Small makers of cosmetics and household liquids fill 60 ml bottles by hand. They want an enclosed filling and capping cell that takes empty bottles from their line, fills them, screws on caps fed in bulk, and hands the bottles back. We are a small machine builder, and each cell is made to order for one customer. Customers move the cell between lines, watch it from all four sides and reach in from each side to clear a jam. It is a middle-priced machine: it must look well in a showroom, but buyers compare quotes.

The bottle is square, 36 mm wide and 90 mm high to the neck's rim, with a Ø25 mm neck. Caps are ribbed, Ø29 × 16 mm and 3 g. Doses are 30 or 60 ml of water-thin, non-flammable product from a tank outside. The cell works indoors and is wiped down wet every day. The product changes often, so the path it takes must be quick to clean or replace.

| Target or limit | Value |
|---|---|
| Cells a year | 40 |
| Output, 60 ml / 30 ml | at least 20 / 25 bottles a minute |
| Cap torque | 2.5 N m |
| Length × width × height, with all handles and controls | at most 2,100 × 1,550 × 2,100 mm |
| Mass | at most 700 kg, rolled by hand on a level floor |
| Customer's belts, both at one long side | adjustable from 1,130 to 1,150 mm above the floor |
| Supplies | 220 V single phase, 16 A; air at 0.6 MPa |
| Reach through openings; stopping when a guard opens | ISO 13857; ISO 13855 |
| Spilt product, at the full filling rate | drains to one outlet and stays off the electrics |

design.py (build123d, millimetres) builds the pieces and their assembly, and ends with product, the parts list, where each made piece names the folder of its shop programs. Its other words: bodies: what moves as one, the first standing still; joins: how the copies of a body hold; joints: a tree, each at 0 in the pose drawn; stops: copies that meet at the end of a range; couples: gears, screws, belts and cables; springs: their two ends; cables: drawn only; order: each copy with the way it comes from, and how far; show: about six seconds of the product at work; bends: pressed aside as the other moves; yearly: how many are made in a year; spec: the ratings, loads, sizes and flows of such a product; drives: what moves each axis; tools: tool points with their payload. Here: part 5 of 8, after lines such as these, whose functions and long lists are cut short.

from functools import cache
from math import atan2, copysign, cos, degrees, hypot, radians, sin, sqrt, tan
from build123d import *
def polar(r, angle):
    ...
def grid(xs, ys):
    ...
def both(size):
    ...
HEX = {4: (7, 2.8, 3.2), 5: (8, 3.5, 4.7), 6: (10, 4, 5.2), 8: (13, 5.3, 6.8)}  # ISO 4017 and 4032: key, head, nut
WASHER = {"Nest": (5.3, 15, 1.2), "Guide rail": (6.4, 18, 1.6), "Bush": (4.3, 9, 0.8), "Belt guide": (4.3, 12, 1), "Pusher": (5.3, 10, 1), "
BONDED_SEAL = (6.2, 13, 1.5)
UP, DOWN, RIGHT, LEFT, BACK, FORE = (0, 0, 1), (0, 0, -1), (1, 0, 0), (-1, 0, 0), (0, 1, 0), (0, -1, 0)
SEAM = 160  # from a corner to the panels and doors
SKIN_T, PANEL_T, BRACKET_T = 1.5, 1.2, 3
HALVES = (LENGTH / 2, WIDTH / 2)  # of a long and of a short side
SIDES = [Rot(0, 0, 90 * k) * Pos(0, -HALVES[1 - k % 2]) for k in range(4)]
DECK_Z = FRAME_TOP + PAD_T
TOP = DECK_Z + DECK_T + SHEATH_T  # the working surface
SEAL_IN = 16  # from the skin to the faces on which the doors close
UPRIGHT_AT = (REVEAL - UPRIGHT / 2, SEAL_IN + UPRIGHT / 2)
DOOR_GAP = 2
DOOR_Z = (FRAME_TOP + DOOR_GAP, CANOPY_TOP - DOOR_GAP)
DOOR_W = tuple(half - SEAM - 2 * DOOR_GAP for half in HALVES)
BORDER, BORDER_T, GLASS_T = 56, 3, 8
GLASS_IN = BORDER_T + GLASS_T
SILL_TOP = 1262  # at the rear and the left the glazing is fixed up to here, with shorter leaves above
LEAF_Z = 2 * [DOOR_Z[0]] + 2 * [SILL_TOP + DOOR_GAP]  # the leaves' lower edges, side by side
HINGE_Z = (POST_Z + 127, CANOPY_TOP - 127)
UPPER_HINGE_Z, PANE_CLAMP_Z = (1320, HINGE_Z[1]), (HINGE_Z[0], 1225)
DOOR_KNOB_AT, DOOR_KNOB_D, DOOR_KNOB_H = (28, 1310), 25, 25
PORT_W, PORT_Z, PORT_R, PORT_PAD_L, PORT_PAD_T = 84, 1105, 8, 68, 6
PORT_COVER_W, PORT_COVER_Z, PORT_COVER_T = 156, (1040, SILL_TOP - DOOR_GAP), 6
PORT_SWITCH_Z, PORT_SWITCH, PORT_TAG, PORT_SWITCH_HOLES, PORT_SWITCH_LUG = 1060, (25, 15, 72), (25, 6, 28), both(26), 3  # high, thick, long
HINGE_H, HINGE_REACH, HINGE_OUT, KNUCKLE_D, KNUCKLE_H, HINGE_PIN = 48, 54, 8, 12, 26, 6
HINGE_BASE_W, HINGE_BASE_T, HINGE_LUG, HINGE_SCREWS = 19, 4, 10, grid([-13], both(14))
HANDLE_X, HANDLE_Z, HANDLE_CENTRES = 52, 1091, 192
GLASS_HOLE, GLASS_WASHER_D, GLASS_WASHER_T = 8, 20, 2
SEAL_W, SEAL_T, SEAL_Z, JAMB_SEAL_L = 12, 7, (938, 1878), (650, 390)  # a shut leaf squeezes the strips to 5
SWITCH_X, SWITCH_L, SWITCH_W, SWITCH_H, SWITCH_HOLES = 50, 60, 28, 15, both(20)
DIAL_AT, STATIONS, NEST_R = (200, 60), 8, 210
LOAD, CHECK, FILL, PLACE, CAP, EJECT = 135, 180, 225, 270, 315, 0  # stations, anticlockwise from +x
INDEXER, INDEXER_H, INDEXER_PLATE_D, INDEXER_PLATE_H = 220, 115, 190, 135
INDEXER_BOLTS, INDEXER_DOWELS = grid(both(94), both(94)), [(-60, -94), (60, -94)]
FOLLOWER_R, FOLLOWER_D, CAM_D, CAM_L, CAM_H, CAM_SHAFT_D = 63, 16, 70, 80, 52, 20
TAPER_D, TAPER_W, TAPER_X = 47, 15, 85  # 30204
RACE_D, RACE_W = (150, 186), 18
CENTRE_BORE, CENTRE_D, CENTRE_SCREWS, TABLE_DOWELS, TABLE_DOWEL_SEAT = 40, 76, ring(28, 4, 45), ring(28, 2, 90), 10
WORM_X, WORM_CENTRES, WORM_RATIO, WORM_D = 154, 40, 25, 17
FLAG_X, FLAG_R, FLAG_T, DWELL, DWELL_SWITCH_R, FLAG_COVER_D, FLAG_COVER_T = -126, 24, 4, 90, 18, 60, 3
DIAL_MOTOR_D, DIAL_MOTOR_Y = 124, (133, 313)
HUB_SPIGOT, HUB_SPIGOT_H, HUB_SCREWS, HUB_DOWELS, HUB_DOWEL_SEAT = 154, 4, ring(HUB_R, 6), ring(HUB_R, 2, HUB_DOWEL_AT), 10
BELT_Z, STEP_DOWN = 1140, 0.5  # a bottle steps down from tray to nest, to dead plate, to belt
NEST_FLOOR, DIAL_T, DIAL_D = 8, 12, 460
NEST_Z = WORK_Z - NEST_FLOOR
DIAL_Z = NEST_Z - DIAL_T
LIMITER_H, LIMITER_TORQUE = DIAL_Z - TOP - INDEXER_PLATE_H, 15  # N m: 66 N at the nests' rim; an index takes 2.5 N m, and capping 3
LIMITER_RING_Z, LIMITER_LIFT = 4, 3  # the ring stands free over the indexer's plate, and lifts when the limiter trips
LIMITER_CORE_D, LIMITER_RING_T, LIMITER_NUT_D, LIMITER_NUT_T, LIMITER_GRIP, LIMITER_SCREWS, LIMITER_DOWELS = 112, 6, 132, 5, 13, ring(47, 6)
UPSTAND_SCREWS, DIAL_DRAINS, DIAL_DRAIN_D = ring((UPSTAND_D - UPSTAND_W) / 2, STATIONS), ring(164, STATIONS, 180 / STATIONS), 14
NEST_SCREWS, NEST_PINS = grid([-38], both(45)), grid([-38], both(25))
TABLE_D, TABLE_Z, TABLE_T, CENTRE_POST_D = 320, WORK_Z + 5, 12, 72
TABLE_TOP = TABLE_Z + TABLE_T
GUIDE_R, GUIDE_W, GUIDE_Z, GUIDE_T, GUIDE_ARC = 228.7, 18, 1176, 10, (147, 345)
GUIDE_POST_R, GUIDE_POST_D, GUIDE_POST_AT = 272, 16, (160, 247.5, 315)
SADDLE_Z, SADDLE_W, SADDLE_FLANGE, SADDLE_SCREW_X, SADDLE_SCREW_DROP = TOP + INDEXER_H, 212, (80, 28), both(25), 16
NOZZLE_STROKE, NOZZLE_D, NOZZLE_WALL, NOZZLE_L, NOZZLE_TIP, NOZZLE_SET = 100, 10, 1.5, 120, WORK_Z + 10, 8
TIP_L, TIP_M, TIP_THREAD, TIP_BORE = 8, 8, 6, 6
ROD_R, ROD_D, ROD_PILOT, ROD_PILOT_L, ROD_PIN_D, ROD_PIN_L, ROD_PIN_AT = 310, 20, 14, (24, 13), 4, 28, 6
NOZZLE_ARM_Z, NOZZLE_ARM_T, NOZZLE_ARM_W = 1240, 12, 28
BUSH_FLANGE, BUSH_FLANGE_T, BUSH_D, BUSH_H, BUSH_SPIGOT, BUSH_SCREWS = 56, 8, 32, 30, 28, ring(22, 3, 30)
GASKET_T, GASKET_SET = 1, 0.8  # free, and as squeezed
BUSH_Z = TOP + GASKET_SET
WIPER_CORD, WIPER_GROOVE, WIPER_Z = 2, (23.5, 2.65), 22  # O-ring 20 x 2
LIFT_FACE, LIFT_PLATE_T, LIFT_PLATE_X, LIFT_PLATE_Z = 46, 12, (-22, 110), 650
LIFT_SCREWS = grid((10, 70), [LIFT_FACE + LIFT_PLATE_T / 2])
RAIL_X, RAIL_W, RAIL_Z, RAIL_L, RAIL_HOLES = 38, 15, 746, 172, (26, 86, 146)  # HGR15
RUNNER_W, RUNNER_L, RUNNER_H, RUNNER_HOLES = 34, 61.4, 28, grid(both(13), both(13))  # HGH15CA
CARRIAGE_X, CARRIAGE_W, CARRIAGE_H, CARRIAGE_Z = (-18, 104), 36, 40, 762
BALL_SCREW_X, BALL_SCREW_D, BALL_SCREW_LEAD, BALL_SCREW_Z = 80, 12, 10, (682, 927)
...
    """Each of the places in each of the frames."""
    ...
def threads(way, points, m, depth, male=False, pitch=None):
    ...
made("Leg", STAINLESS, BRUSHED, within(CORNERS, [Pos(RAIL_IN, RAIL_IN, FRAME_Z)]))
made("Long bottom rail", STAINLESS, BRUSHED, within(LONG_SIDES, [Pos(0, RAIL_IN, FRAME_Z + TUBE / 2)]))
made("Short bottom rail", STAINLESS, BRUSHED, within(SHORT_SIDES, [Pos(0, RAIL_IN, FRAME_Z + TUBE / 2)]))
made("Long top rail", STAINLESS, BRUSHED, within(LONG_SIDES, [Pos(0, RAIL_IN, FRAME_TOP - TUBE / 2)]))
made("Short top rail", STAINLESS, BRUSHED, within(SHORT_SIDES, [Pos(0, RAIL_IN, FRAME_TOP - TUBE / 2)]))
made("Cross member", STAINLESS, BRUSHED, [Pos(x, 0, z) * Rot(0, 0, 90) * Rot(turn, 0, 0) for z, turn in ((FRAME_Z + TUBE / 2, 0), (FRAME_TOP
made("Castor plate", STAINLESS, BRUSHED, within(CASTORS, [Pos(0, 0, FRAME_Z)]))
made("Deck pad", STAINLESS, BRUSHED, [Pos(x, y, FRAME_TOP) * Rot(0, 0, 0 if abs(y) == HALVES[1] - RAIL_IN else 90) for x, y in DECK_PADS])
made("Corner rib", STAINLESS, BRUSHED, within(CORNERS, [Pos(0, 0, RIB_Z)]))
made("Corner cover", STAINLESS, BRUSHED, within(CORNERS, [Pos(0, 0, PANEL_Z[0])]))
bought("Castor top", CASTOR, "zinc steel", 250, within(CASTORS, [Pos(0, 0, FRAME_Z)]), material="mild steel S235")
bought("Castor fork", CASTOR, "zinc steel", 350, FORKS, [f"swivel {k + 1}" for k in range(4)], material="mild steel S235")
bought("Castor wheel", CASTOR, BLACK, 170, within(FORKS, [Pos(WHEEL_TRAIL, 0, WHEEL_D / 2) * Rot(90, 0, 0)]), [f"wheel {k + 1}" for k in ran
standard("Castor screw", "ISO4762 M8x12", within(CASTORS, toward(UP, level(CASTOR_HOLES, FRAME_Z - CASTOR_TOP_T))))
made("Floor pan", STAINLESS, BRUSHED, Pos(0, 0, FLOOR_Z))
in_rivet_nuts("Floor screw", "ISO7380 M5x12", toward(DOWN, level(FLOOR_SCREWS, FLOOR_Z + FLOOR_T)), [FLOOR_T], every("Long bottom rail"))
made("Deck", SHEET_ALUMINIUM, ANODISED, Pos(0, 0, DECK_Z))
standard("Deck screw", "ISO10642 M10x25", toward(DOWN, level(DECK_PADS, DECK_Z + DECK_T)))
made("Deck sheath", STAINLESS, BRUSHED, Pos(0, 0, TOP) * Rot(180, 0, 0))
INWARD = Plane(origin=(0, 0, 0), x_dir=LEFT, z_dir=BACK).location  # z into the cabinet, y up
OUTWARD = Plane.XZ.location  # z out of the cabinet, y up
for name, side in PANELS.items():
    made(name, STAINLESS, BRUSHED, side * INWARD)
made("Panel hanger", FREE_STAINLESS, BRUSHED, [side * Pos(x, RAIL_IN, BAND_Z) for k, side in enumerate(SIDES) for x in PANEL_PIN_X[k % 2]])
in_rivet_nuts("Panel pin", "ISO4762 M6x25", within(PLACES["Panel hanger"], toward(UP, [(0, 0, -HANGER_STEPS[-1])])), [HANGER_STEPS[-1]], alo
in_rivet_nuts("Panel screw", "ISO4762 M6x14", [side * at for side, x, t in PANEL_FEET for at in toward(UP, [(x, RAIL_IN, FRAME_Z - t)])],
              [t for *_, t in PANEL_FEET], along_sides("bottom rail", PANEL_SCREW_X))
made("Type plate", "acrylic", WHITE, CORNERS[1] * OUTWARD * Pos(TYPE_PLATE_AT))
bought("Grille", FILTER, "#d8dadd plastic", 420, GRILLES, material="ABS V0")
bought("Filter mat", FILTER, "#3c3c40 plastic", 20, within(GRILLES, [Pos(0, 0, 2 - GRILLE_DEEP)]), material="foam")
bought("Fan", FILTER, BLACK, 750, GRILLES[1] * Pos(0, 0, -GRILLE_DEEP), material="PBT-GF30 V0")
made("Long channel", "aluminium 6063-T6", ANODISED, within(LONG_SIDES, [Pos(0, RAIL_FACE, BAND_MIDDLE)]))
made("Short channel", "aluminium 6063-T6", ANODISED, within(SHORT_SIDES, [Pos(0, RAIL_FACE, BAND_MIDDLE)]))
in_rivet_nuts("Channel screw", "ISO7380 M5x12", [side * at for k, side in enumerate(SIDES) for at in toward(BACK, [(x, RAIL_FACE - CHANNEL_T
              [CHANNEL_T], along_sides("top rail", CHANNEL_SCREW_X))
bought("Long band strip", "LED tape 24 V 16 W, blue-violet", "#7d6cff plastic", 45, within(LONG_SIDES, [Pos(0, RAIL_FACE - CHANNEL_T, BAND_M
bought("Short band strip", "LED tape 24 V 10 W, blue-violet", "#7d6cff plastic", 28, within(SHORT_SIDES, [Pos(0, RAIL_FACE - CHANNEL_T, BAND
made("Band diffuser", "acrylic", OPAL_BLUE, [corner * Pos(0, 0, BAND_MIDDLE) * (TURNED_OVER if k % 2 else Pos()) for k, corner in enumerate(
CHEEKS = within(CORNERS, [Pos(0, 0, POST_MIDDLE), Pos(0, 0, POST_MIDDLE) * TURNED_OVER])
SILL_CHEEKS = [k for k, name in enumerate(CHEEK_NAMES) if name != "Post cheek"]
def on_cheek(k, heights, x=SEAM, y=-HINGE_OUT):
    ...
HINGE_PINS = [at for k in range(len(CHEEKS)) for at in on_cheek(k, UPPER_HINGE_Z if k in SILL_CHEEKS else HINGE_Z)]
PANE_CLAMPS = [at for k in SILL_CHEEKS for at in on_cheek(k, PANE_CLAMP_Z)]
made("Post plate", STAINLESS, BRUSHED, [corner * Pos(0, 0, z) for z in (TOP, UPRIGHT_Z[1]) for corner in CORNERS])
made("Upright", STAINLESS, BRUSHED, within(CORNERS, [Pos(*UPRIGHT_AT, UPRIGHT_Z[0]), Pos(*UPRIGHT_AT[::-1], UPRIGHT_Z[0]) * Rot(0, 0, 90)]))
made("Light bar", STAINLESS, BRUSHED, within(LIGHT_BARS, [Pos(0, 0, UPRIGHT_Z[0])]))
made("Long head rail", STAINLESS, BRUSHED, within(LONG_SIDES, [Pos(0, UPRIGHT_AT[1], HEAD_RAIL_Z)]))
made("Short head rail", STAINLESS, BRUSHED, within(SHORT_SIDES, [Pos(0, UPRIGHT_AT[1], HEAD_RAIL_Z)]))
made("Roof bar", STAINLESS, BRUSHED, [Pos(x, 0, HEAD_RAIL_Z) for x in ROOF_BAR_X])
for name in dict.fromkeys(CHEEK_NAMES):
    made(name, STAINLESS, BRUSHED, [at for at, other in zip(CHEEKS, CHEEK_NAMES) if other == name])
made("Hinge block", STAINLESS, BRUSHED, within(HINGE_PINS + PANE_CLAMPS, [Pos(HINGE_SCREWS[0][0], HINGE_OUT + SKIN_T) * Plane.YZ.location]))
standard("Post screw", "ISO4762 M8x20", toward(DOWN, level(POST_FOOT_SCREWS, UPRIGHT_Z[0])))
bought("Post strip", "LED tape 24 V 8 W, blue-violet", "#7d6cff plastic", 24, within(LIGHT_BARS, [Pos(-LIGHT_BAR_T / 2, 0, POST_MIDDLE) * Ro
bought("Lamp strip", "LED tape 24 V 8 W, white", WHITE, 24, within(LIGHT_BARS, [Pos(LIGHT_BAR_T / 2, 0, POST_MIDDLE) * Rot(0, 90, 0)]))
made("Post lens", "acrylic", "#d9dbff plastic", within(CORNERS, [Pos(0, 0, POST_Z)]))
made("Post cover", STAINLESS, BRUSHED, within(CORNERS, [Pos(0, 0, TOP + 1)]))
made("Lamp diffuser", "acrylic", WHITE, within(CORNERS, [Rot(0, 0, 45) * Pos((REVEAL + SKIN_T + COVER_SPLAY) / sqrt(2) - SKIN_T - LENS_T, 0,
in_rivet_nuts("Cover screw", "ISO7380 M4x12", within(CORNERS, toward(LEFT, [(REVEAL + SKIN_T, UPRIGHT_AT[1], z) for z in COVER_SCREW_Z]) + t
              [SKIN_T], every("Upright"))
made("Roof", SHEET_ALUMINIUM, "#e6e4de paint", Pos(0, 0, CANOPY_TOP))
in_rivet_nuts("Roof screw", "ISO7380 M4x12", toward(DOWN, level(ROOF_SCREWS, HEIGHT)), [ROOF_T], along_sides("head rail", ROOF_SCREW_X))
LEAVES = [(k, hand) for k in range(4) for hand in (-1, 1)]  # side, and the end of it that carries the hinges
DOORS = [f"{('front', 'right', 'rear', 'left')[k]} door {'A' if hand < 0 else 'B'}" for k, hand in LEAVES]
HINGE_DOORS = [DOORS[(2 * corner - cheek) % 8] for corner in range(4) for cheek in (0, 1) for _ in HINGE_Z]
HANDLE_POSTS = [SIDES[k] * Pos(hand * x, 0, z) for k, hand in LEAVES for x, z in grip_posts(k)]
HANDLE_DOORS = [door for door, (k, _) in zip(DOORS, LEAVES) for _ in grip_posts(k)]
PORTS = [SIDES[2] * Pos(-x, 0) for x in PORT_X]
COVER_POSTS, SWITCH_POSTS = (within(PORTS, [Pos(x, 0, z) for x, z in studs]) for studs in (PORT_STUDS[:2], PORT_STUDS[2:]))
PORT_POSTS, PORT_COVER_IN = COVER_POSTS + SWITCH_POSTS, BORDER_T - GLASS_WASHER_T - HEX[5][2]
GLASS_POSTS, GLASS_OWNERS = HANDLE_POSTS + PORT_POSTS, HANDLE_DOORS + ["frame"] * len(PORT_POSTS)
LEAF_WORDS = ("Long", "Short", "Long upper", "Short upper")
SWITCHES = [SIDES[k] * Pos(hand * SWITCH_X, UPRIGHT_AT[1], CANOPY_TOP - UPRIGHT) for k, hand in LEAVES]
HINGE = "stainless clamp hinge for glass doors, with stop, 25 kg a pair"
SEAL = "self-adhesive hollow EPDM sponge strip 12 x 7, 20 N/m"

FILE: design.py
def leaf_layers(side, depth, t):
    """Where a layer t thick lies in both leaves of a side, with its outer face depth inside the skin."""
    return [SIDES[side] * Pos(hand * (HALVES[side % 2] - SEAM - DOOR_GAP), depth + t * (hand < 0), LEAF_Z[side]) * (OUTWARD if hand < 0 else INWARD) for hand in both(1)]


def glazed(name, w, h, places, body="frame"):
    bought(name, f"toughened glass {w} x {h} x {GLASS_T}, cut to drawing, edges polished", "clear", round(w * h * GLASS_T * 2.5e-3, -2), places, body, material="glass")


for side, word in enumerate(LEAF_WORDS):
    doors = DOORS[2 * side:2 * side + 2]
    glazed(f"{word} pane", DOOR_W[side % 2], DOOR_Z[1] - LEAF_Z[side], leaf_layers(side, BORDER_T, GLASS_T), doors)
    made(f"{word} door frame", SHEET_ALUMINIUM, "#0a0a0e paint", leaf_layers(side, 0, BORDER_T), doors)
for side, word in enumerate(LEAF_WORDS[:2]):
    glazed(f"{word} sill pane", 2 * (DOOR_W[side] + DOOR_GAP), SILL_TOP - DOOR_Z[0], SIDES[side + 2] * Pos(0, GLASS_IN, DOOR_Z[0]) * OUTWARD)
    made(f"{word} sill frame", SHEET_ALUMINIUM, "#0a0a0e paint", SIDES[side + 2] * Pos(0, BORDER_T, DOOR_Z[0]) * OUTWARD)
    bought(f"{word} seal", SEAL, "black rubber", (40, 22)[side], within(SIDES[side::2], [Pos(0, SEAL_IN, z) * OUTWARD for z in SEAL_Z]), material="foam")
for name, grams, heights, upper in (("Jamb seal", 18, HINGE_Z, False), ("Upper jamb seal", 11, UPPER_HINGE_Z, True)):
    bought(name, SEAL, "black rubber", grams, [at * OUTWARD for k in range(len(CHEEKS)) if (k in SILL_CHEEKS) == upper for at in on_cheek(k, [sum(heights) / 2], UPRIGHT_AT[0] + 8, SEAL_IN)], material="foam")
bought("Port pad", "self-adhesive clear buffer strip 68 x 8 x 6", "clear", 3, Pos(CONVEYOR_X, HALVES[1] - BORDER_T - GLASS_T / 2, PORT_Z), material="TPU")
bought("Pane clamp", "stainless clamp for fixed glass, to match the hinges", BRUSHED, 170, PANE_CLAMPS, material=STAINLESS)
bought("Hinge base", HINGE, BRUSHED, 60, HINGE_PINS, material=STAINLESS)
bought("Hinge clamp", HINGE, BRUSHED, 160, HINGE_PINS, HINGE_DOORS, material=STAINLESS)
standard("Hinge screw", "ISO7380 M5x16", within(HINGE_PINS + PANE_CLAMPS, toward(BACK, [(x, HINGE_OUT - HINGE_BASE_T, z) for x, z in HINGE_SCREWS])))
bought("Handle", "stainless bar handle Ø16 x 285, posts 192 apart", BRUSHED, 300, [SIDES[k] * Pos(hand * HANDLE_X, BORDER_T - GLASS_WASHER_T, HANDLE_Z) * OUTWARD for k, hand in LEAVES[:4]], DOORS[:4],
       material=STAINLESS, threads=threads(UP, [(0, y, 0) for y in both(HANDLE_CENTRES / 2)], 5, 16))
bought("Door knob", "stainless knob Ø25 for glass doors, M5", BRUSHED, 60, [SIDES[k] * Pos(hand * DOOR_KNOB_AT[0], BORDER_T - GLASS_WASHER_T, DOOR_KNOB_AT[1]) * OUTWARD for k, hand in LEAVES[4:]], DOORS[4:],
       material=STAINLESS, threads=threads(UP, [(0, 0, 0)], 5, 16))
bought("Outer washer", "nylon glass washer 5.3 x 20 x 2", BLACK, 1, within(GLASS_POSTS, [Pos(0, BORDER_T) * OUTWARD]), GLASS_OWNERS, material="PA6")
bought("Inner washer", "nylon glass washer 5.3 x 20 x 2, with sleeve", BLACK, 1, within(GLASS_POSTS, [Pos(0, GLASS_IN) * INWARD]), GLASS_OWNERS, material="PA6")
standard("Handle screw", "ISO7380 M5x25", within(HANDLE_POSTS, toward(FORE, [(0, GLASS_IN + GLASS_WASHER_T, 0)])), HANDLE_DOORS)
bought("Door switch", "RFID safety switch 24 V, two self-testing outputs for series wiring, with holding magnet 100 N", "#1c1c20 plastic", 60, SWITCHES, material="PBT-GF30")
bought("Door magnet", "coded actuator with magnet for an RFID safety switch", "#1c1c20 plastic", 25, within(SWITCHES, [Pos(0, GLASS_IN - UPRIGHT_AT[1], -SWITCH_H / 2) * INWARD]), DOORS, material="PBT-GF30")
in_rivet_nuts("Switch screw", "ISO4762 M4x25", within(SWITCHES, toward(UP, [(x, 0, -SWITCH_H) for x in SWITCH_HOLES])), [SWITCH_H], [of_side("head rail", k) for k in range(4)])
bought("Port switch", "RFID safety switch 24 V, two self-testing outputs for series wiring, assured range 15 mm", "#c9ccd0 plastic", 50, within(PORTS, [Pos(0, GLASS_IN + GLASS_WASHER_T, PORT_SWITCH_Z) * INWARD]), material="PBT-GF30")
standard("Port stud", "ISO4017 M5x35", [seat for posts, lug in ((COVER_POSTS, 0), (SWITCH_POSTS, PORT_SWITCH_LUG)) for seat in within(posts, toward(FORE, [(0, GLASS_IN + GLASS_WASHER_T + lug, 0)]))])
standard("Port nut", "ISO4032 M5", within(PORT_POSTS, [Pos(0, BORDER_T - GLASS_WASHER_T) * OUTWARD]))
made("Port cover", "PC", "clear", within(PORTS, [Pos(0, PORT_COVER_IN, PORT_COVER_Z[0]) * OUTWARD]))
bought("Port tag", "coded flat actuator for an RFID safety switch", "#c9ccd0 plastic", 6, within(PORTS, [Pos(0, PORT_COVER_IN, PORT_SWITCH_Z) * INWARD]), material="PBT-GF30")
more("Port washer", "Outer washer", within(PORT_POSTS, [Pos(0, PORT_COVER_IN - PORT_COVER_T) * OUTWARD]))
more("Port cover nut", "Port nut", within(PORT_POSTS, [Pos(0, PORT_COVER_IN - PORT_COVER_T - GLASS_WASHER_T) * OUTWARD]))

# ---------------------------------------------------------------- A1: indexer and dial

CENTRE = Pos(DIAL_AT)
AT = {angle: CENTRE * Rot(0, 0, angle) for angle in range(0, 360, 360 // STATIONS)}  # x runs outward through each station
NESTS = [AT[angle] * Pos(NEST_R, 0, NEST_Z) for angle in AT]
INDEXER_BASE = CENTRE * Pos(0, 0, TOP)
OUTPUT = INDEXER_BASE * Pos(0, 0, INDEXER_PLATE_H)
CAM_AXIS = INDEXER_BASE * Pos(0, FOLLOWER_R, CAM_H)
DIAL_MOTOR = INDEXER_BASE * Pos(WORM_X, DIAL_MOTOR_Y[0], CAM_H + WORM_CENTRES)
ALONG_X, ALONG_Y = Rot(0, 90, 0), Rot(-90, 0, 0)
GUIDE_POSTS = seen(CENTRE, [polar(GUIDE_POST_R, angle) for angle in GUIDE_POST_AT])
DIAL_DRIVE = "barrel cam indexer, 8 stations, 270 degree index, with 25:1 worm gearbox, 0.25 kW 1400 rpm brake motor and dwell switch"
LIMITER = f"sealed single-position ball-detent torque limiter for an indexer's output flange, Ø{INDEXER_PLATE_D}, set to {LIMITER_TORQUE} N m, ring travel {LIMITER_LIFT}"
MACHINE_GREY, STEEL = "#8d949c paint", "steel"

bought("Indexer housing", DIAL_DRIVE, MACHINE_GREY, 13000, INDEXER_BASE, material="cast iron",
       threads=threads(DOWN, level(CENTRE_SCREWS, INDEXER_PLATE_H), 6, 14) + threads(BACK, [(x, -INDEXER / 2, INDEXER_H - SADDLE_SCREW_DROP) for x in SADDLE_SCREW_X], 6, 12))
bought("Indexer plate", DIAL_DRIVE, STEEL, 5200, INDEXER_BASE, "dial", material="steel C45", threads=threads(DOWN, level(LIMITER_SCREWS, INDEXER_PLATE_H), 6, 14))
bought("Crossed roller ring", DIAL_DRIVE, STEEL, 1200, INDEXER_BASE * Pos(0, 0, INDEXER_H - RACE_W), material="bearing steel 100Cr6")
bought("Indexer cam", DIAL_DRIVE, STEEL, 3300, CAM_AXIS, "cam", material="case-hardening steel 16MnCr5")
bought("Taper bearing", DIAL_DRIVE, STEEL, 125, within(CAM_AXIS, [Pos(x, 0) * ALONG_X for x in (-TAPER_X - TAPER_W, TAPER_X)]), material="bearing steel 100Cr6")
bought("Worm box", DIAL_DRIVE, "#3d6ea5 paint", 1300, CAM_AXIS * Pos(WORM_X, 0), material="aluminium A380")
bought("Dial stator", DIAL_DRIVE, "#3d6ea5 paint", 3600, DIAL_MOTOR, material="aluminium A380")
bought("Dial rotor", DIAL_DRIVE, STEEL, 1900, DIAL_MOTOR, "dial rotor", material="steel C45")
bought("Dial brake", DIAL_DRIVE, "blackened steel", 900, DIAL_MOTOR * Pos(0, DIAL_MOTOR_Y[1] - DIAL_MOTOR_Y[0] + 10) * ALONG_Y, material="steel C45")
bought("Dwell switch", DIAL_DRIVE, "nickel", 30, CAM_AXIS * Pos(FLAG_X - 2 - FLAG_COVER_T, 0, DWELL_SWITCH_R) * Rot(0, -90, 0), material="brass C360")
spring_pins("Indexer dowel", 8, 24, within(INDEXER_BASE, [Pos(x, y, -14) for x, y in INDEXER_DOWELS]))
standard("Indexer bolt", "ISO4762 M8x130", within(INDEXER_BASE, toward(DOWN, level(INDEXER_BOLTS, INDEXER_H))))
bought("Limiter hub", LIMITER, "nickel", 2400, OUTPUT, "dial", material="steel C45")
bought("Limiter flange", LIMITER, "nickel", 3200, OUTPUT, "dial", material="steel C45", threads=threads(DOWN, level(HUB_SCREWS, LIMITER_H), 6, 16))
made("Dial", ALUMINIUM, ANODISED, CENTRE * Pos(0, 0, DIAL_Z), "dial")
standard("Hub dowel", "ISO2338 6x20", within(CENTRE, [Pos(x, y, DIAL_Z - HUB_DOWEL_SEAT) for x, y in HUB_DOWELS]), "dial")
standard("Hub screw", "ISO4762 M6x25", within(CENTRE, toward(DOWN, level(HUB_SCREWS, NEST_Z))), "dial")
more("Limiter dowel", "Hub dowel", within(OUTPUT, [Pos(x, y, -HUB_DOWEL_SEAT) for x, y in LIMITER_DOWELS]), "dial")
more("Limiter screw", "Hub screw", within(OUTPUT, toward(DOWN, level(LIMITER_SCREWS, LIMITER_GRIP))), "dial")
spring_pins("Nest pin", 4, 16, within(NESTS, [Pos(x, y, -9) for x, y in NEST_PINS]), "dial")
made("Nest", ACETAL, WHITE, NESTS, "dial")
with_washers("Nest", "ISO7380 M5x20", within(NESTS, toward(DOWN, level(NEST_SCREWS, NEST_FLOOR))), "dial")
made("Dial upstand", ALUMINIUM, ANODISED, CENTRE * Pos(0, 0, NEST_Z), "dial")
more("Upstand screw", "Nest screw", within(CENTRE, toward(UP, level(UPSTAND_SCREWS, DIAL_Z))), "dial")
made("Centre post", ALUMINIUM, ANODISED, OUTPUT)
made("Station table", ALUMINIUM, ANODISED, CENTRE * Pos(0, 0, TABLE_Z))
standard("Table dowel", "ISO2338 8x80", within(INDEXER_BASE, [Pos(x, y, INDEXER_PLATE_H - TABLE_DOWEL_SEAT) for x, y in TABLE_DOWELS]))
standard("Table screw", "ISO4762 M6x80", within(CENTRE, toward(DOWN, level(CENTRE_SCREWS, TABLE_TOP))))
made("Guide post", FREE_STAINLESS, BRUSHED, [Pos(x, y, TOP) for x, y in GUIDE_POSTS])
standard("Guide post screw", "ISO4762 M6x25", toward(UP, level(GUIDE_POSTS, DECK_Z)))
made("Guide rail", ACETAL, WHITE, CENTRE * Pos(0, 0, GUIDE_Z))
with_washers("Guide rail", "ISO7380 M6x20", toward(DOWN, level(GUIDE_POSTS, GUIDE_Z + GUIDE_T)))

# ---------------------------------------------------------------- A2: nozzle lift and pump

LIFT = Pos((AT[FILL] * Pos(ROD_R, 0)).position)
ON_LIFT_PLATE = LIFT * Pos(0, LIFT_FACE) * OUTWARD
SCREW_AXIS = LIFT * Pos(BALL_SCREW_X, 0)
CARRIAGE_TOP, CARRIAGE_MIDDLE = CARRIAGE_Z + CARRIAGE_H, CARRIAGE_Z + CARRIAGE_H / 2
NOZZLE_ARM = AT[FILL] * Pos(ROD_R, 0, NOZZLE_ARM_Z)
LIMITS = within(ON_LIFT_PLATE, [Pos(0, z) for z in LIMIT_Z])
PUMP = Pos(*PUMP_AT, TOP + PUMP_H) * OUTWARD
LIFT_SERVO, BALL_SCREW, GUIDEWAY = "AC servo 100 W 0.32 Nm 3000 rpm, 40 mm flange, with brake and 17-bit encoder", "ball screw 12 x 10, 245 long, ends machined, with flanged nut", "profile rail HGR15 x 172 with runner HGH15CA"
PUMP_UNIT = "peristaltic pump, three rollers, with 24 V 4 A stepper and driver, 3000 ml/min at 600 rpm"


def coupling(name, bore, d, length, grams, at, body):
    seats = clamp_seats(bore, d, length)
    bought(f"{name} coupling", f"clamping jaw coupling Ø{d} x {length}, both bores {bore}", ANODISED, grams, at, body, material=ALUMINIUM, threads=threads(BACK, [(x, 0.5, z) for x, _, z in seats], 3, 6))
    standard(f"{name} clamp screw", "ISO4762 M3x8", within(at, toward(BACK, seats)), body)


made("Lift plate", ALUMINIUM, ANODISED, ON_LIFT_PLATE * Pos(0, LIFT_PLATE_Z, -LIFT_PLATE_T))
bought("Bonded seal", "bonded sealing washer M6, stainless and EPDM", BRUSHED, 1, within(LIFT, toward(DOWN, level(LIFT_SCREWS, TOP))), material=STAINLESS)
standard("Lift plate screw", "ISO4762 M6x30", within(PLACES["Bonded seal"], [Pos(0, 0, BONDED_SEAL[2])]))
bought("Profile rail", GUIDEWAY, STEEL, 230, ON_LIFT_PLATE * Pos(RAIL_X, RAIL_Z), material="bearing steel 100Cr6")
bought("Runner", GUIDEWAY, STEEL, 180, ON_LIFT_PLATE * Pos(RAIL_X, CARRIAGE_MIDDLE), "nozzle", material="bearing steel 100Cr6", threads=threads(DOWN, level(RUNNER_HOLES, RUNNER_H), 4, 6))
standard("Rail screw", "ISO4762 M4x20", within(ON_LIFT_PLATE, toward(DOWN, [(RAIL_X, RAIL_Z + z, RAIL_W - 5) for z in RAIL_HOLES])))

bought("Bumper", "rubber buffer Ø16 x 20 with M4 stud", "black rubber", 8, within(ON_LIFT_PLATE, [Pos(RAIL_X, z) for z in BUMPER_Z]), material="rubber", threads=threads(DOWN, [(0, 0, 0)], 4, 10, True))
bought("Limit switch", "optical limit switch 24 V PNP", BLACK, 20, LIMITS, material="PBT-GF30")
standard("Limit screw", "ISO4762 M3x20", within(LIMITS, toward(DOWN, level(SENSOR_HOLES, SENSOR[2]))))
made("Carriage", ALUMINIUM, ANODISED, LIFT * Pos(0, 0, CARRIAGE_Z), "nozzle")
standard("Carriage screw", "ISO4762 M4x40", within(LIFT, toward(BACK, [(RAIL_X + x, -CARRIAGE_W / 2, CARRIAGE_MIDDLE + z) for x, z in RUNNER_HOLES])), "nozzle")
made("Bearing shelf", ALUMINIUM, ANODISED, SCREW_AXIS * Pos(0, 0, SUPPORT_Z - SHELF_T))
made("Motor shelf", ALUMINIUM, ANODISED, SCREW_AXIS * Pos(0, 0, SERVO_Z + SHELF_T) * Rot(0, 180, 0))
standard("Lift shelf screw", "ISO4762 M5x25", within(SCREW_AXIS, toward(FORE, [(x, LIFT_FACE + LIFT_PLATE_T, z) for z in (SUPPORT_Z - SHELF_T / 2, SERVO_Z + SHELF_T / 2) for x in SHELF_SCREWS])))
bought("Ball screw", BALL_SCREW, STEEL, 200, SCREW_AXIS * Pos(0, 0, BALL_SCREW_Z[0]), "lift screw", material="bearing steel 100Cr6", threads=threads(UP, [(0, 0, 15)], 10, 12, True, 1))
bought("Ball nut", BALL_SCREW, STEEL, 150, SCREW_AXIS * Pos(0, 0, CARRIAGE_TOP), "nozzle", material="bearing steel 100Cr6")
bought("Screw support", "FK10 fixed bearing unit, two angular contact bearings 7000", "blackened steel", 210, SCREW_AXIS * Pos(0, 0, SUPPORT_Z), material="steel C45")
bought("Lock nut", "bearing lock nut M10 x 1", "blackened steel", 10, SCREW_AXIS * Pos(0, 0, SUPPORT_Z - SUPPORT_L), "lift screw", material="steel C45", threads=threads(DOWN, [(0, 0, 0)], 10, LOCK_NUT_H, pitch=1))
standard("Ball nut screw", "ISO4762 M4x20", within(SCREW_AXIS, toward(DOWN, level(BALL_NUT_HOLES, CARRIAGE_TOP + BALL_NUT_FLANGE_T))), "nozzle")
standard("Support screw", "ISO4762 M4x20", within(SCREW_AXIS, toward(DOWN, level(SUPPORT_HOLES, SUPPORT_Z + SUPPORT_FLANGE_T))))
coupling("Lift", SERVO_SHAFT, LIFT_COUPLING_D, LIFT_COUPLING_L, 18, SCREW_AXIS * Pos(0, 0, LIFT_COUPLING_Z), "lift screw")
bought("Lift stator", LIFT_SERVO, "black paint", 560, SCREW_AXIS * Pos(0, 0, SERVO_Z) * Rot(0, 0, 90), material="aluminium A380")
bought("Lift rotor", LIFT_SERVO, STEEL, 130, SCREW_AXIS * Pos(0, 0, SERVO_Z), "lift screw", material="steel C45")
standard("Lift servo screw", "ISO4762 M4x16", within(PLACES["Lift stator"], toward(UP, level(SERVO_HOLES, -5))))
made("Lift cover", STAINLESS, BRUSHED, LIFT * Pos(0, 0, LIFT_COVER_Z[0]))
standard("Lift cover screw", "ISO7380 M4x8", [LIFT * at for way, x in ((RIGHT, LIFT_PLATE_X[0] - LIFT_COVER_T), (LEFT, LIFT_PLATE_X[1] + LIFT_COVER_T))
                                              for at in toward(way, [(x, LIFT_FACE + LIFT_PLATE_T / 2, z) for z in LIFT_COVER_SCREW_Z])])
made("Bush gasket", "rubber EPDM", "black rubber", LIFT * Pos(0, 0, TOP))
made("Rod bush", ACETAL, WHITE, LIFT * Pos(0, 0, BUSH_Z))
bought("Wiper ring", "ORING 20x2", "black rubber", 1, LIFT * Pos(0, 0, BUSH_Z + WIPER_Z), material="rubber EPDM")
with_washers("Bush", "ISO4762 M4x20", within(LIFT, toward(DOWN, level(BUSH_SCREWS, BUSH_Z + BUSH_FLANGE_T))))
made("Lift rod", FREE_STAINLESS, BRUSHED, LIFT * Pos(0, 0, CARRIAGE_TOP), "nozzle")
made("Nozzle arm", ALUMINIUM, ANODISED, NOZZLE_ARM, "nozzle")
spring_pins("Rod pin", ROD_PIN_D, ROD_PIN_L, [at * Pos(0, -ROD_PIN_L / 2) * ALONG_Y for at in (LIFT * Pos(0, 0, CARRIAGE_TOP - ROD_PIN_AT), NOZZLE_ARM * Pos(0, 0, ROD_PIN_AT))], "nozzle")
made("Nozzle", "stainless steel 316", BRUSHED, AT[FILL] * Pos(NEST_R, 0, NOZZLE_TIP + TIP_L), "nozzle")
bought("Nozzle tip", "anti-drip filling tip Ø10, M8 x 1, with three 100-mesh screens", BRUSHED, 4, PLACES["Nozzle"], "nozzle", material="stainless steel 316", threads=threads(UP, [(0, 0, 0)], TIP_M, TIP_THREAD, True, 1))
standard("Nozzle set screw", "ISO4026 M4x8", within(NOZZLE_ARM, toward(RIGHT, [(NEST_R - ROD_R - NOZZLE_D / 2 - NOZZLE_SET, 0, NOZZLE_ARM_T / 2)])), "nozzle")
made("Pump bracket", STAINLESS, BRUSHED, Pos(*PUMP_AT, TOP))
standard("Pump bracket screw", "ISO4762 M6x16", within(Pos(PUMP_AT), toward(DOWN, level(PUMP_FEET, TOP + BRACKET_T))))
bought("Pump case", PUMP_UNIT, "#30343a plastic", 1150, PUMP, material="PPS-GF40")
bought("Pump rotor", PUMP_UNIT, STEEL, 300, PUMP, "pump rotor", material=STAINLESS)
bought("Pump lid", PUMP_UNIT, "clear", 16, PUMP * Pos(0, 0, 40), material="PC")
in_rivet_nuts("Pump screw", "ISO4762 M4x16", within(PUMP, toward(DOWN, level(PUMP_HOLES, PUMP_FLANGE_T))), [PUMP_FLANGE_T], every("Pump bracket"))
bought("Line clip", "pillar clip for hose or cable to Ø12, with tie and M6 stud", WHITE, 5, [Pos(HOSE_X, y, TOP) for y in HOSE_CLIP_Y], material="PA6", threads=threads(DOWN, [(0, 0, 0)], 6, 10, True))

# ---------------------------------------------------------------- A3, A4: cap transfer; A7: ejector

OUTBOUND = Plane(origin=(0, 0, 0), x_dir=FORE, z_dir=RIGHT).location  # a cylinder lying flat that pushes along x
TABLE_FEET = [Rot(0, 0, PLACE) * Pos(x, 0) * Rot(0, 0, -90) for x in COLUMN_X] + [Pos(polar(MAST_R, MAST_AT)) * Rot(0, 0, FILL)]
# They see a bottle ahead of the fill, an emptied nest, a bottle seated at the load station, and a full belt
SENSOR_BRACKETS = [Rot(0, 0, CHECK) * Pos(125, 5), Rot(0, 0, EJECT) * Pos(112, 66) * Rot(0, 0, -30), Rot(0, 0, LOAD) * Pos(125, 5), Rot(0, 0, EJECT) * Pos(62, 104) * Rot(0, 0, -5)]
TRANSFER = AT[PLACE] * Pos(ADAPTER_X - SLIDE_HEAD, 0, TRANSFER_Z) * OUTBOUND
CAP_LIFT = AT[PLACE] * Pos(CAP_LIFT_X, 0, CAP_LIFT_Z) * Plane(origin=(0, 0, 0), x_dir=BACK, z_dir=DOWN).location
EJECTOR = AT[EJECT] * Pos(EJECT_FRONT, 0, EJECT_Z) * OUTBOUND * Rot(0, 0, 180)
CUP_UNIT = "bellows suction cup Ø20, silicone, on a hollow M10 stud with push-in port"
PHOTO_SENSORS = within(within(CENTRE, SENSOR_BRACKETS), [Pos(0, 0, TABLE_TOP + SENSOR_H) * OUTWARD])


def guided_cylinder(name, size, stroke, at, on, moves, grams, out=0, more=""):
    sold_as = f"guided air cylinder Ø{size['bore']} x {stroke}, with {more}buffers, flow controls and two reed switches"
    base = threads(UP, level(SLIDE_BASE_HOLES, -size["dead"] - stroke), 6, 12) if size is SLIDE_25 else []
    bought(f"{name} cylinder", sold_as, ANODISED, grams[0], at, on, material="aluminium 6063-T6", threads=base)
    bought(f"{name} rods", sold_as, "chrome", grams[1], at * Pos(0, 0, out), moves, material="steel C45", threads=threads(DOWN, level(size["holes"], size["gap"] + size["plate"][2]), size["m"], size["plate"][2]))


def side_screws(frame, side):
    """Through the side holes of a small guided cylinder, from its +y or -y face."""
    return within(frame, toward((0, -side, 0), [(x, side * SLIDE_16["t"] / 2, z) for x, z in SLIDE_SIDE_HOLES]))


made("Station column", FREE_STAINLESS, BRUSHED, within(AT[PLACE], [Pos(x, 0, TABLE_TOP) for x in COLUMN_X]))
made("Head plate", ALUMINIUM, ANODISED, AT[PLACE] * Pos(0, 0, TABLE_TOP + COLUMN_L))
standard("Head plate screw", "ISO10642 M8x25", within(AT[PLACE], [Pos(x, 0, TABLE_TOP + COLUMN_L + HEAD_PLATE_T) for x in COLUMN_X]))
guided_cylinder("Transfer", SLIDE_16, TRANSFER_STROKE, TRANSFER, "frame", "transfer", (560, 290))
standard("Transfer screw", "ISO4762 M4x40", side_screws(TRANSFER, -1))
made("Lift adapter", ALUMINIUM, ANODISED, TRANSFER * Pos(0, 0, SLIDE_HEAD) * Rot(0, 0, 180), "transfer")
standard("Adapter screw", "ISO4762 M5x16", within(TRANSFER, toward(DOWN, level(SLIDE_16["holes"], SLIDE_HEAD + ADAPTER_T))), "transfer")
guided_cylinder("Cap lift", SLIDE_16, CAP_LIFT_STROKE, CAP_LIFT, "transfer", "cup", (360, 210))
standard("Cap lift screw", "ISO4762 M4x40", side_screws(CAP_LIFT, 1), "transfer")
made("Cup arm", ALUMINIUM, ANODISED, AT[PLACE] * Pos(CAP_LIFT_X, 0, CUP_ARM_Z), "cup")
standard("Cup arm screw", "ISO4762 M5x16", within(CAP_LIFT, toward(DOWN, level(SLIDE_16["holes"], SLIDE_HEAD + CUP_ARM_T))), "cup")
bought("Cup holder", CUP_UNIT, ANODISED, 12, AT[PLACE] * Pos(NEST_R, 0, CUP_ARM_Z), "cup", material=ALUMINIUM, threads=threads(UP, [(0, 0, 0)], 10, 10, True))
bought("Suction cup", CUP_UNIT, "#d9dde0 rubber", 2, PLACES["Cup holder"], "cup", material="silicone", flexible=True)
made("Ejector spacer", ACETAL, WHITE, AT[EJECT] * Pos(EJECT_FRONT, 0, TABLE_TOP))
guided_cylinder("Ejector", SLIDE_16, EJECT_STROKE, EJECTOR, "frame", "pusher", (560, 290))
standard("Ejector screw", "ISO4762 M4x50", side_screws(EJECTOR, 1))
made("Pusher", ACETAL, WHITE, EJECTOR * Pos(0, 0, SLIDE_HEAD), "pusher")
with_washers("Pusher", "ISO7380 M5x12", within(EJECTOR, toward(DOWN, level(SLIDE_16["holes"], SLIDE_HEAD + PUSHER_EAR_T))), "pusher")
made("Sensor bracket", STAINLESS, BRUSHED, within(CENTRE * Pos(0, 0, TABLE_TOP), SENSOR_BRACKETS))
standard("Sensor bracket screw", "ISO4762 M4x12", within(PLACES["Sensor bracket"], toward(DOWN, level(SENSOR_FEET, BRACKET_T))))
bought("Photo sensor", "distance-setting photo sensor for clear containers, 30 to 300 mm, 24 V PNP", BLACK, 20, PHOTO_SENSORS, material="PBT-GF30")
standard("Photo sensor screw", "ISO4762 M3x14", within(PHOTO_SENSORS, toward(DOWN, level(SENSOR_HOLES, SENSOR[2]))))

# ---------------------------------------------------------------- A5, A6: capper

CAPPER_BASE = AT[CAP] * Pos(NEST_R - CAPPER_OFFSET, 0, TABLE_TOP) * Rot(0, 0, 90)
CAPPER = AT[CAP] * Pos(NEST_R, 0, CAPPER_Z)
GEARBOX = CAPPER * Pos(0, 0, SPINDLE_HOUSING_H)
CAPPER_MOTOR = GEARBOX * Pos(0, 0, GEARBOX_L) * Rot(0, 180, 0)
CAPPER_DRIVE = "AC servo 200 W 0.64 Nm 3000 rpm with encoder and 5:1 planetary gearbox, 60 mm flange"
CIRCLIP_Z = SPINDLE_BEARING_Z[1] + SPINDLE_BEARING[2]

guided_cylinder("Capper", SLIDE_25, CAPPER_STROKE, CAPPER_BASE * Pos(0, 0, SLIDE_25["dead"] + CAPPER_STROKE), "frame", "capper", (1500, 800), CAPPER_STROKE, "rod lock, ")
standard("Capper base screw", "ISO10642 M6x20", within(CAPPER_BASE, toward(UP, level(SLIDE_BASE_HOLES, -TABLE_T))))
made("Capper carrier", ALUMINIUM, ANODISED, CAPPER * Pos(0, 0, -CARRIER_T), "capper")
made("Capper riser", ALUMINIUM, ANODISED, CAPPER_BASE * Pos(0, 0, CARRIER_Z - CAPPER_RISER_T - TABLE_TOP), "capper")
standard("Carrier screw", "ISO4762 M6x40", within(CAPPER_BASE, toward(DOWN, level(SLIDE_25["holes"], CAPPER_Z - TABLE_TOP))), "capper")
made("Spindle housing", ALUMINIUM, ANODISED, CAPPER, "capper")
made("Spindle", FREE_STAINLESS, BRUSHED, CAPPER, "spindle")
standard("Spindle inner ring", "BEARING 6002", within(CAPPER, [Pos(0, 0, z) for z in SPINDLE_BEARING_Z]), "spindle")
standard("Spindle outer ring", "BEARING 6002", within(CAPPER, [Pos(0, 0, z) for z in SPINDLE_BEARING_Z]), "capper")
made("Spindle spacer", FREE_STAINLESS, BRUSHED, CAPPER * Pos(0, 0, SPINDLE_BEARING_Z[0] + SPINDLE_BEARING[2]), "spindle")
made("Outer spacer", FREE_STAINLESS, BRUSHED, PLACES["Spindle spacer"], "capper")
bought("Shaft circlip", "circlip DIN 471 15", "blackened steel", 1, CAPPER * Pos(0, 0, CIRCLIP_Z), "spindle", material="spring steel", flexible=True)
bought("Bore circlip", "circlip DIN 472 32", "blackened steel", 2, CAPPER * Pos(0, 0, CIRCLIP_Z), "capper", material="spring steel", flexible=True)
coupling("Spindle", GEARBOX_SHAFT, SPINDLE_COUPLING_D, SPINDLE_COUPLING_L, 45, CAPPER * Pos(0, 0, SPINDLE_COUPLING_Z), "spindle")
bought("Capper gearbox", CAPPER_DRIVE, ANODISED, 620, GEARBOX, "capper", material=ALUMINIUM, threads=threads(UP, level(GEARBOX_HOLES, 0), 5, 10))
bought("Planet carrier", CAPPER_DRIVE, STEEL, 260, GEARBOX, "spindle", material="case-hardening steel 16MnCr5")
bought("Capper stator", CAPPER_DRIVE, "black paint", 650, CAPPER_MOTOR, "capper", material="aluminium A380")
bought("Capper rotor", CAPPER_DRIVE, STEEL, 300, CAPPER_MOTOR, "capper rotor", material="steel C45")
standard("Gearbox screw", "ISO4762 M5x80", within(CAPPER, toward(UP, level(GEARBOX_HOLES, -CARRIER_T))), "capper")
made("Chuck", "phosphor bronze", "bronze", CAPPER * Pos(0, 0, CHUCK_Z), "chuck")
bought("Chuck liner", "serrated capping insert Ø36 for ribbed Ø29 caps", BRUSHED, 42, CAPPER * Pos(0, 0, CHUCK_Z), "chuck", material="stainless steel 420")
standard("Liner set screw", "ISO4026 M4x5", within(PLACES["Chuck"], toward(LEFT, [(CHUCK_D / 2, 0, LINER_SET_Z)])), "chuck")
made("Chuck spring", STAINLESS, BRUSHED, CAPPER * Pos(0, 0, CHUCK_Z + CHUCK_H), "spindle")
standard("Drive pin", "ISO2338 4x22", CAPPER * Pos(-CHUCK_NECK / 2, 0, DRIVE_PIN_Z) * ALONG_X, "spindle")

# ---------------------------------------------------------------- Bowl feeder

FEEDER, BOWL = Pos(*BOWL_AT, TOP), Pos(*BOWL_AT, BOWL_Z)
HOUSING = Plane(origin=(HOUSING_X, 0, TOP), x_dir=FORE, z_dir=LEFT).location
CONDUIT = Pos(*CONDUIT_AT, TOP + GASKET_SET)
FEEDER_DRIVE = "electromagnetic vibration motor for feeder bowls, Ø260, 220 V 120 VA, 100 Hz, for bowls to Ø370 and 6 kg"

bought("Feeder base", FEEDER_DRIVE, MACHINE_GREY, 17000, FEEDER, material="cast iron")
bought("Feeder foot", FEEDER_DRIVE, "black rubber", 60, within(FEEDER, [Pos(at) for at in DRIVE_FEET]), material="rubber NR", threads=threads(UP, [(0, 0, 0)], 8, 12))
bought("Spring pack", FEEDER_DRIVE, "blackened steel", 230, within(FEEDER, PACKS), material="spring steel")

bought("Feeder magnet", FEEDER_DRIVE, "black paint", 2300, FEEDER * Pos(0, 0, DRIVE_FOOT_H + DRIVE_BASE_H), material="electrical steel M400-50A")
bought("Feeder armature", FEEDER_DRIVE, MACHINE_GREY, 3400, FEEDER, "bowl", material="aluminium A356", threads=threads(DOWN, [(0, 0, BOWL_Z - TOP)], 12, 24))
bought("Feeder cover", FEEDER_DRIVE, "#7f8a92 paint", 1400, FEEDER * Pos(0, 0, 8), material="steel DC01")
standard("Feeder foot screw", "ISO4762 M8x25", within(FEEDER, toward(UP, level(DRIVE_FEET, DECK_Z - TOP))))
made("Bowl wall", STAINLESS, BRUSHED, BOWL, "bowl")
made("Bowl floor", STAINLESS, BRUSHED, BOWL, "bowl")
made("Bowl spiral", STAINLESS, BRUSHED, BOWL * Pos(0, 0, BOWL_FLOOR_T - LANE_T / 2) * Rot(0, 0, 270), "bowl")
made("Bowl outlet", STAINLESS, BRUSHED, BOWL * Pos(0.05, -BOWL_R, OUTLET_H), "bowl")
made("Bowl chute", STAINLESS, BRUSHED, Pos(CHUTE_X, TRACK_Y, CHUTE_Z) * Rot(0, CHUTE_SLOPE, 0))
made("Bowl wiper", STAINLESS, BRUSHED, BOWL * Pos(0, 0, top_lane(WIPER_AT[2]) + WIPER_OVER), "bowl")
made("Blow pipe", STAINLESS, BRUSHED, BOWL * Rot(0, 0, SELECT_AT) * Pos(BOWL_R, 0, top_lane(SELECT_AT) + BLOW_OVER) * ALONG_X, "bowl")
made("Bowl cone", ALUMINIUM, ANODISED, BOWL * Pos(0, 0, BOWL_FLOOR_T), "bowl")
standard("Bowl bolt", "ISO4762 M12x35", BOWL * Pos(0, 0, BOWL_FLOOR_T + CONE_H), "bowl")
made("Feeder housing", STAINLESS, BRUSHED, HOUSING)
made("Housing foot bar", STAINLESS, BRUSHED, Pos(HOUSING_X - HOUSING_DEEP / 2, 0, TOP + HOUSING_T))
standard("Housing foot screw", "ISO4762 M6x20", toward(DOWN, [(HOUSING_X - HOUSING_DEEP / 2, y, TOP + HOUSING_T + FOOT_BAR_T) for y in HOUSING_FEET]))
made("Housing spacer", FREE_STAINLESS, BRUSHED, within(HOUSING, [Pos(x, y, HOUSING_T) for x, y in on_housing(HOUSING_SPACERS)]))
bought("Feeder controller", "three-channel vibratory feeder controller 220 V 3 A, with 24 V enable inputs and amplitudes set over RS-485", "#c9ccd0 paint", 900, HOUSING * Pos(*on_housing([FEED_CONTROL_AT])[0], HOUSING_T),
       material=ALUMINIUM, threads=threads(UP, level(FEED_CONTROL_HOLES, 0), 4, 10))
standard("Housing screw", "ISO7380 M4x8", within(HOUSING, toward(UP, level(on_housing(HOUSING_SPACERS + seen(Pos(FEED_CONTROL_AT), FEED_CONTROL_HOLES)), 0))))
made("Housing cover", STAINLESS, BRUSHED, HOUSING * Pos(0, 0, HOUSING_DEEP))
standard("Housing cover screw", "ISO7380 M4x8", within(HOUSING, toward(DOWN, level(on_housing(HOUSING_SPACERS), HOUSING_DEEP + HOUSING_T))))
made("Conduit", STAINLESS, BRUSHED, CONDUIT)
made("Conduit flange", STAINLESS, BRUSHED, CONDUIT)
made("Conduit gasket", "rubber EPDM", "black rubber", CONDUIT * Pos(0, 0, -GASKET_SET))
standard("Conduit screw", "ISO4762 M4x16", within(CONDUIT, toward(DOWN, level(CONDUIT_SCREWS, CONDUIT_FLANGE_T))))

# ---------------------------------------------------------------- Cap track and infeed

INFEED = AT[LOAD] * Pos(TRAY_FEED_R, 0)
VIBRATORS = [Pos(VIBRATOR_X, TRACK_Y, TRACK_Z - VIBRATOR[2]), INFEED * Pos(0, 0, TRAY_Z - VIBRATOR[2]) * Rot(0, 0, 180)]
ON_BEAM = Pos(0, BEAM_FACE) * OUTWARD  # x along the beam, y the height, z out of its front
STAND_Y = [TRACK_Y + y for y in both((TRACK_SHELF_W - STAND_T) / 2)]
FEET = within(CENTRE * Pos(0, 0, TABLE_TOP), TABLE_FEET) + [Pos(*BEAM_COLUMN_AT, TOP) * Rot(0, 0, -90)]
FIBRE_HEADS = [PLACES["Bowl wiper"][0] * Pos(*polar(BOWL_R - LANE_W / 2, SELECT_AT), WIPER_T),
               *toward(FORE, [(x, TRACK_Y + TRACK_W / 2, TRACK_FLOOR + FIBRE_OVER) for x in (LEVEL_X, DIAL_AT[0] + PICK_FIBRE_X)])]
LINEAR_FEEDER = "electromagnetic linear vibration motor for feeder tracks, 140 long, 220 V 30 VA, 100 Hz"

made("Column foot", ALUMINIUM, ANODISED, FEET)
standard("Foot screw", "ISO4762 M5x20", within(FEET, toward(DOWN, level(FOOT_SCREWS, FOOT_T))))
standard("Foot set screw", "ISO4026 M6x8", within(FEET, toward(LEFT, [(COLUMN_D / 2 + 8, 0, FOOT_SET_Z)])))
made("Track stand", ALUMINIUM, "#8fa5b3 paint", [Pos(0, y + STAND_T / 2, TOP) * OUTWARD for y in STAND_Y])
standard("Stand screw", "ISO4762 M6x30", toward(UP, level(grid(STAND_FEET, STAND_Y), DECK_Z)))
made("Track shelf", ALUMINIUM, "#45484c paint", Pos(0, TRACK_Y, TRACK_SHELF_Z))
standard("Track shelf screw", "ISO4762 M4x20", toward(DOWN, level(grid(STAND_SCREWS, STAND_Y), TRACK_SHELF_Z + TRACK_SHELF_T)))
bought("Vibrator base", LINEAR_FEEDER, "#45484c paint", 2400, VIBRATORS, material="cast iron", threads=threads(UP, [(x, 0, 0) for x in VIBRATOR_FEET], 6, 14))
bought("Vibrator top", LINEAR_FEEDER, "#45484c paint", 220, within(VIBRATORS, [Pos(0, 0, VIBRATOR[2])]), ["track", "tray"], material=ALUMINIUM, threads=threads(DOWN, [(x, 0, 0) for x in VIBRATOR_HOLES], 5, VIBRATOR_TOP_T))
standard("Track vibrator screw", "ISO4762 M6x20", within(VIBRATORS[0], toward(UP, [(x, 0, -TRACK_SHELF_T) for x in VIBRATOR_FEET])))
more("Lead clip", "Line clip", [Pos(x, TRACK_Y, TOP) * Rot(0, 0, 90) for x in LEAD_CLIP_X])
made("Cap track", ALUMINIUM, ANODISED, Pos(VIBRATOR_X, TRACK_Y, TRACK_Z), "track")
standard("Track screw", "ISO4762 M5x16", [Pos(VIBRATOR_X + x, TRACK_Y, TRACK_FLOOR - 5.5) for x in VIBRATOR_HOLES], "track")
made("Beam column", FREE_STAINLESS, BRUSHED, Pos(*BEAM_COLUMN_AT, TOP))
bought("Jet valve", "brass needle valve G1/8 with push-in ports, on a Ø30 spring clip", "brass", 110, Pos(*BEAM_COLUMN_AT, JET_VALVE_Z) * Rot(0, 0, -15), material="brass CW617N")
made("Beam block", ALUMINIUM, ANODISED, Pos(*BEAM_COLUMN_AT, BLOCK_Z[0]))
standard("Jack screw", "ISO4026 M8x40", Pos(*BEAM_COLUMN_AT, TOP + BEAM_COLUMN_L + 40))
standard("Block set screw", "ISO4026 M6x8", toward(BACK, [(BEAM_COLUMN_AT[0], BEAM_COLUMN_AT[1] - COLUMN_D / 2 - 8, BLOCK_SET_Z)]))
made("Beam", ALUMINIUM, "#f1ece4 paint", ON_BEAM * Pos(0, BEAM_Z[0], -BEAM_T))
made("Track guard", STAINLESS, BRUSHED, ON_BEAM * Pos(0, BEAM_Z[0], -BEAM_T - GUARD_T))
in_rivet_nuts("Guard screw", "ISO4762 M4x20", within(ON_BEAM, [Pos(at) for at in GUARD_SCREWS]), [BEAM_T], every("Track guard"))
made("Escapement", ALUMINIUM, ANODISED, Pos(DIAL_AT[0], TRACK_Y, ESCAPEMENT_Z[0]))
standard("Block screw", "ISO4762 M6x70", within(ON_BEAM, [Pos(x, z, BLOCK_DEEP) for x, z in BLOCK_SCREWS]))
made("Beam strut", STAINLESS, BRUSHED, ON_BEAM * Pos(0, BEAM_Z[0]))
standard("Strut screw", "ISO7380 M5x16", within(ON_BEAM, [Pos(STRUT_SCREW_X, z, STRUT_T) for z in (*STRUT_SCREW_Z, TRACK_SHELF_Z + TRACK_SHELF_T / 2)]))
bought("Fibre amplifier", "fibre-optic sensor amplifier 24 V PNP", "#8b8d88 plastic", 25, within(ON_BEAM, [Pos(at) for at in AMPLIFIERS]), material="PC")
bought("Fibre head", "diffuse fibre-optic head M4 with 2 m of twin fibre", "nickel", 2, FIBRE_HEADS, ["bowl", "track", "frame"], material="brass C360", threads=threads(DOWN, [(0, 0, 0)], 4, FIBRE_REACH, True))
standard("Amplifier screw", "ISO4762 M3x20", within(PLACES["Fibre amplifier"], toward(DOWN, level(SENSOR_HOLES, SENSOR[2]))))
made("Tray stand", STAINLESS, BRUSHED, INFEED * Pos(0, 0, TRAY_STAND_Z))
standard("Tray vibrator screw", "ISO4762 M6x12", within(VIBRATORS[1], toward(UP, [(x, 0, -BRACKET_T) for x in VIBRATOR_FEET])))
standard("Tray stand screw", "ISO4026 M6x40", within(INFEED, toward(DOWN, level(TRAY_STAND_FEET, TOP + TRAY_STUD_OUT))))
standard("Tray stand nut", "ISO4032 M6", within(INFEED, [Pos(x, y, z) for z in (TOP, TRAY_STAND_Z - HEX[6][2], TRAY_STAND_Z + BRACKET_T) for x, y in TRAY_STAND_FEET]))
made("Infeed tray", "aluminium 6063-T6", ANODISED, INFEED * Pos(0, 0, TRAY_Z), "tray")
bought("Queue sensor", "barrel photo sensor M8 x 1 for clear containers, 24 V PNP", "nickel", 12, within(INFEED, toward(FORE, [(QUEUE_SENSOR_R - TRAY_FEED_R, TRAY_LANE / 2 + TRAY_WALL, TRAY_Z + QUEUE_SENSOR_H)])), "tray",
       material="brass C360", threads=threads(DOWN, [(0, 0, 0)], QUEUE_SENSOR_M, TRAY_WALL, True, 1))
standard("Tray screw", "ISO10642 M5x16", within(INFEED, [Pos(x, 0, TRAY_Z + TRAY_FLOOR) for x in VIBRATOR_HOLES]), "tray")

# ---------------------------------------------------------------- Outfeed conveyor

CONVEYOR = Pos(CONVEYOR_X, 0)
UPRIGHT_ALONG_Y = Plane.YZ.location
DRUM, IDLER = (CONVEYOR * Pos(0, y, ROLLER_Z) * ALONG_X for y in ROLLER_Y)
CONVEYOR_FOOT_X = both(RAIL_OUT - BRACKET_T - CONVEYOR_FOOT_T / 2)
IDLER_RINGS = within(IDLER, [Pos(0, 0, z) for z in (-BELT_W / 2, BELT_W / 2 - IDLER_BEARING[2])])
TAKE_UPS = [CONVEYOR * Plane(origin=(hand * RAIL_OUT, TAKE_UP_Y, ROLLER_Z), x_dir=BACK, z_dir=(hand, 0, 0)).location for hand in both(1)]
JACKS = [CONVEYOR * Pos(0, y) * Rot(0, 0, turn) * Pos(RAIL_OUT, 0) for turn in (0, 180) for y in JACK_Y]
DRUM_MOTOR = "drum motor Ø50 x 104, crowned, 24 V 25 W, with 37:1 planetary gearbox and driver, 0.15 m/s"
OUTFEED = "miniature transfer conveyor 50 x 250 with Ø8 nose roller, Ø24 drum motor 24 V 10 W and driver, 0.16 m/s"


def from_both_sides(points, out):
    """Screws toward the belt's middle at each (y, z), with their heads out from it."""
    return within(CONVEYOR, toward(RIGHT, [(-out, y, z) for y, z in points]) + toward(LEFT, [(out, y, z) for y, z in points]))


made("Conveyor foot", ALUMINIUM, "#1e1a1c paint", within(CONVEYOR, [Pos(x - CONVEYOR_FOOT_T / 2, 0, TOP) * UPRIGHT_ALONG_Y for x in CONVEYOR_FOOT_X]))
standard("Conveyor foot screw", "ISO4762 M6x30", within(CONVEYOR, toward(UP, level(grid(CONVEYOR_FOOT_X, CONVEYOR_FEET), DECK_Z))))
made("Conveyor cradle", STAINLESS, BRUSHED, CONVEYOR * Pos(0, 0, SOLE_Z))
bought("Star knob", "star knob Ø44 with M8 x 15 stud", WHITE, 28, within(CONVEYOR, toward(LEFT, [(RAIL_OUT, y, KNOB_Z) for y in KNOB_Y])), material="PA6", threads=threads(DOWN, [(0, 0, 0)], 8, 15, True))
made("Jack lug", STAINLESS, BRUSHED, within(JACKS, [Pos(0, 0, JACK_LUG_Z)]))
standard("Conveyor jack screw", "ISO4026 M6x45", within(JACKS, [Pos(JACK_OUT, 0, TOP + JACK_L)]))
with_washers("Cradle clamp", "ISO4017 M8x20", within(CONVEYOR, toward(RIGHT, [(-RAIL_OUT, y, KNOB_Z) for y in CRADLE_CLAMP_Y])))
made("Conveyor sole", ALUMINIUM, ANODISED, CONVEYOR * Pos(0, 0, SOLE_Z))
standard("Cradle screw", "ISO4762 M6x14", within(CONVEYOR, toward(UP, level(CRADLE_SCREWS, SOLE_Z - BRACKET_T))))
made("Side rail", ALUMINIUM, "#4a4e50 paint", within(CONVEYOR, [Pos(x, 0, SIDE_RAIL_Z) * UPRIGHT_ALONG_Y for x in (-RAIL_OUT, CONVEYOR_W / 2)]))
standard("Sole screw", "ISO10642 M5x25", within(CONVEYOR, toward(UP, level(grid(both(RAIL_OUT - SIDE_RAIL_T / 2), SOLE_SCREW_Y), SOLE_Z))))
made("Belt bed", ALUMINIUM, ANODISED, CONVEYOR * Pos(0, 0, BELT_Z - BELT_T - BED_T))
standard("Bed screw", "ISO7380 M5x25", from_both_sides(grid(BED_SCREW_Y, [BELT_Z - BELT_T - BED_T / 2]), RAIL_OUT))
bought("Drum stator", DRUM_MOTOR, STEEL, 620, DRUM, material="steel C45", threads=threads(UP, [(0, 0, -RAIL_OUT - DRUM_STUB), (0, 0, RAIL_OUT - 1)], DRUM_M, DRUM_STUB + 1, True, 1))
bought("Drum shell", DRUM_MOTOR, BRUSHED, 480, DRUM, "drum", material=STAINLESS)
bought("Drum nut", "thin nut M10 x 1", BRUSHED, 6, within(from_both_sides([(ROLLER_Y[0], ROLLER_Z)], RAIL_OUT), [Pos(0, 0, 5)]), material=STAINLESS, threads=threads(DOWN, [(0, 0, 0)], DRUM_M, 5, pitch=1))
made("Idler", ALUMINIUM, ANODISED, IDLER, "idler")
made("Idler shaft", FREE_STAINLESS, BRUSHED, IDLER)
standard("Idler inner ring", "BEARING 6001", IDLER_RINGS)
standard("Idler outer ring", "BEARING 6001", IDLER_RINGS, "idler")
bought("Idler spacer", "spacer washer 12.2 x 16 x 1", BRUSHED, 0.7, within(IDLER, [Pos(0, 0, z) for z in (-BELT_W / 2 - IDLER_SPACER_T, BELT_W / 2)]), material=STAINLESS)
bought("Idler washer", "washer 12.2 x 30 x 2", BRUSHED, 9, within(IDLER, [Pos(0, 0, z) for z in (-CONVEYOR_W / 2, CONVEYOR_W / 2 - WASHER["Idler"][2])]), material=STAINLESS)
bought("Belt", "endless PU conveyor belt 104 x 2, 1660 long", "#2f9c8c rubber", 390, CONVEYOR * Pos(0, 0, ROLLER_Z), material="TPU")
made("Tension plate", STAINLESS, BRUSHED, within(CONVEYOR, [Pos(x, ROLLER_Y[1], ROLLER_Z) * UPRIGHT_ALONG_Y for x in (-RAIL_OUT - TENSION_T, RAIL_OUT)]))
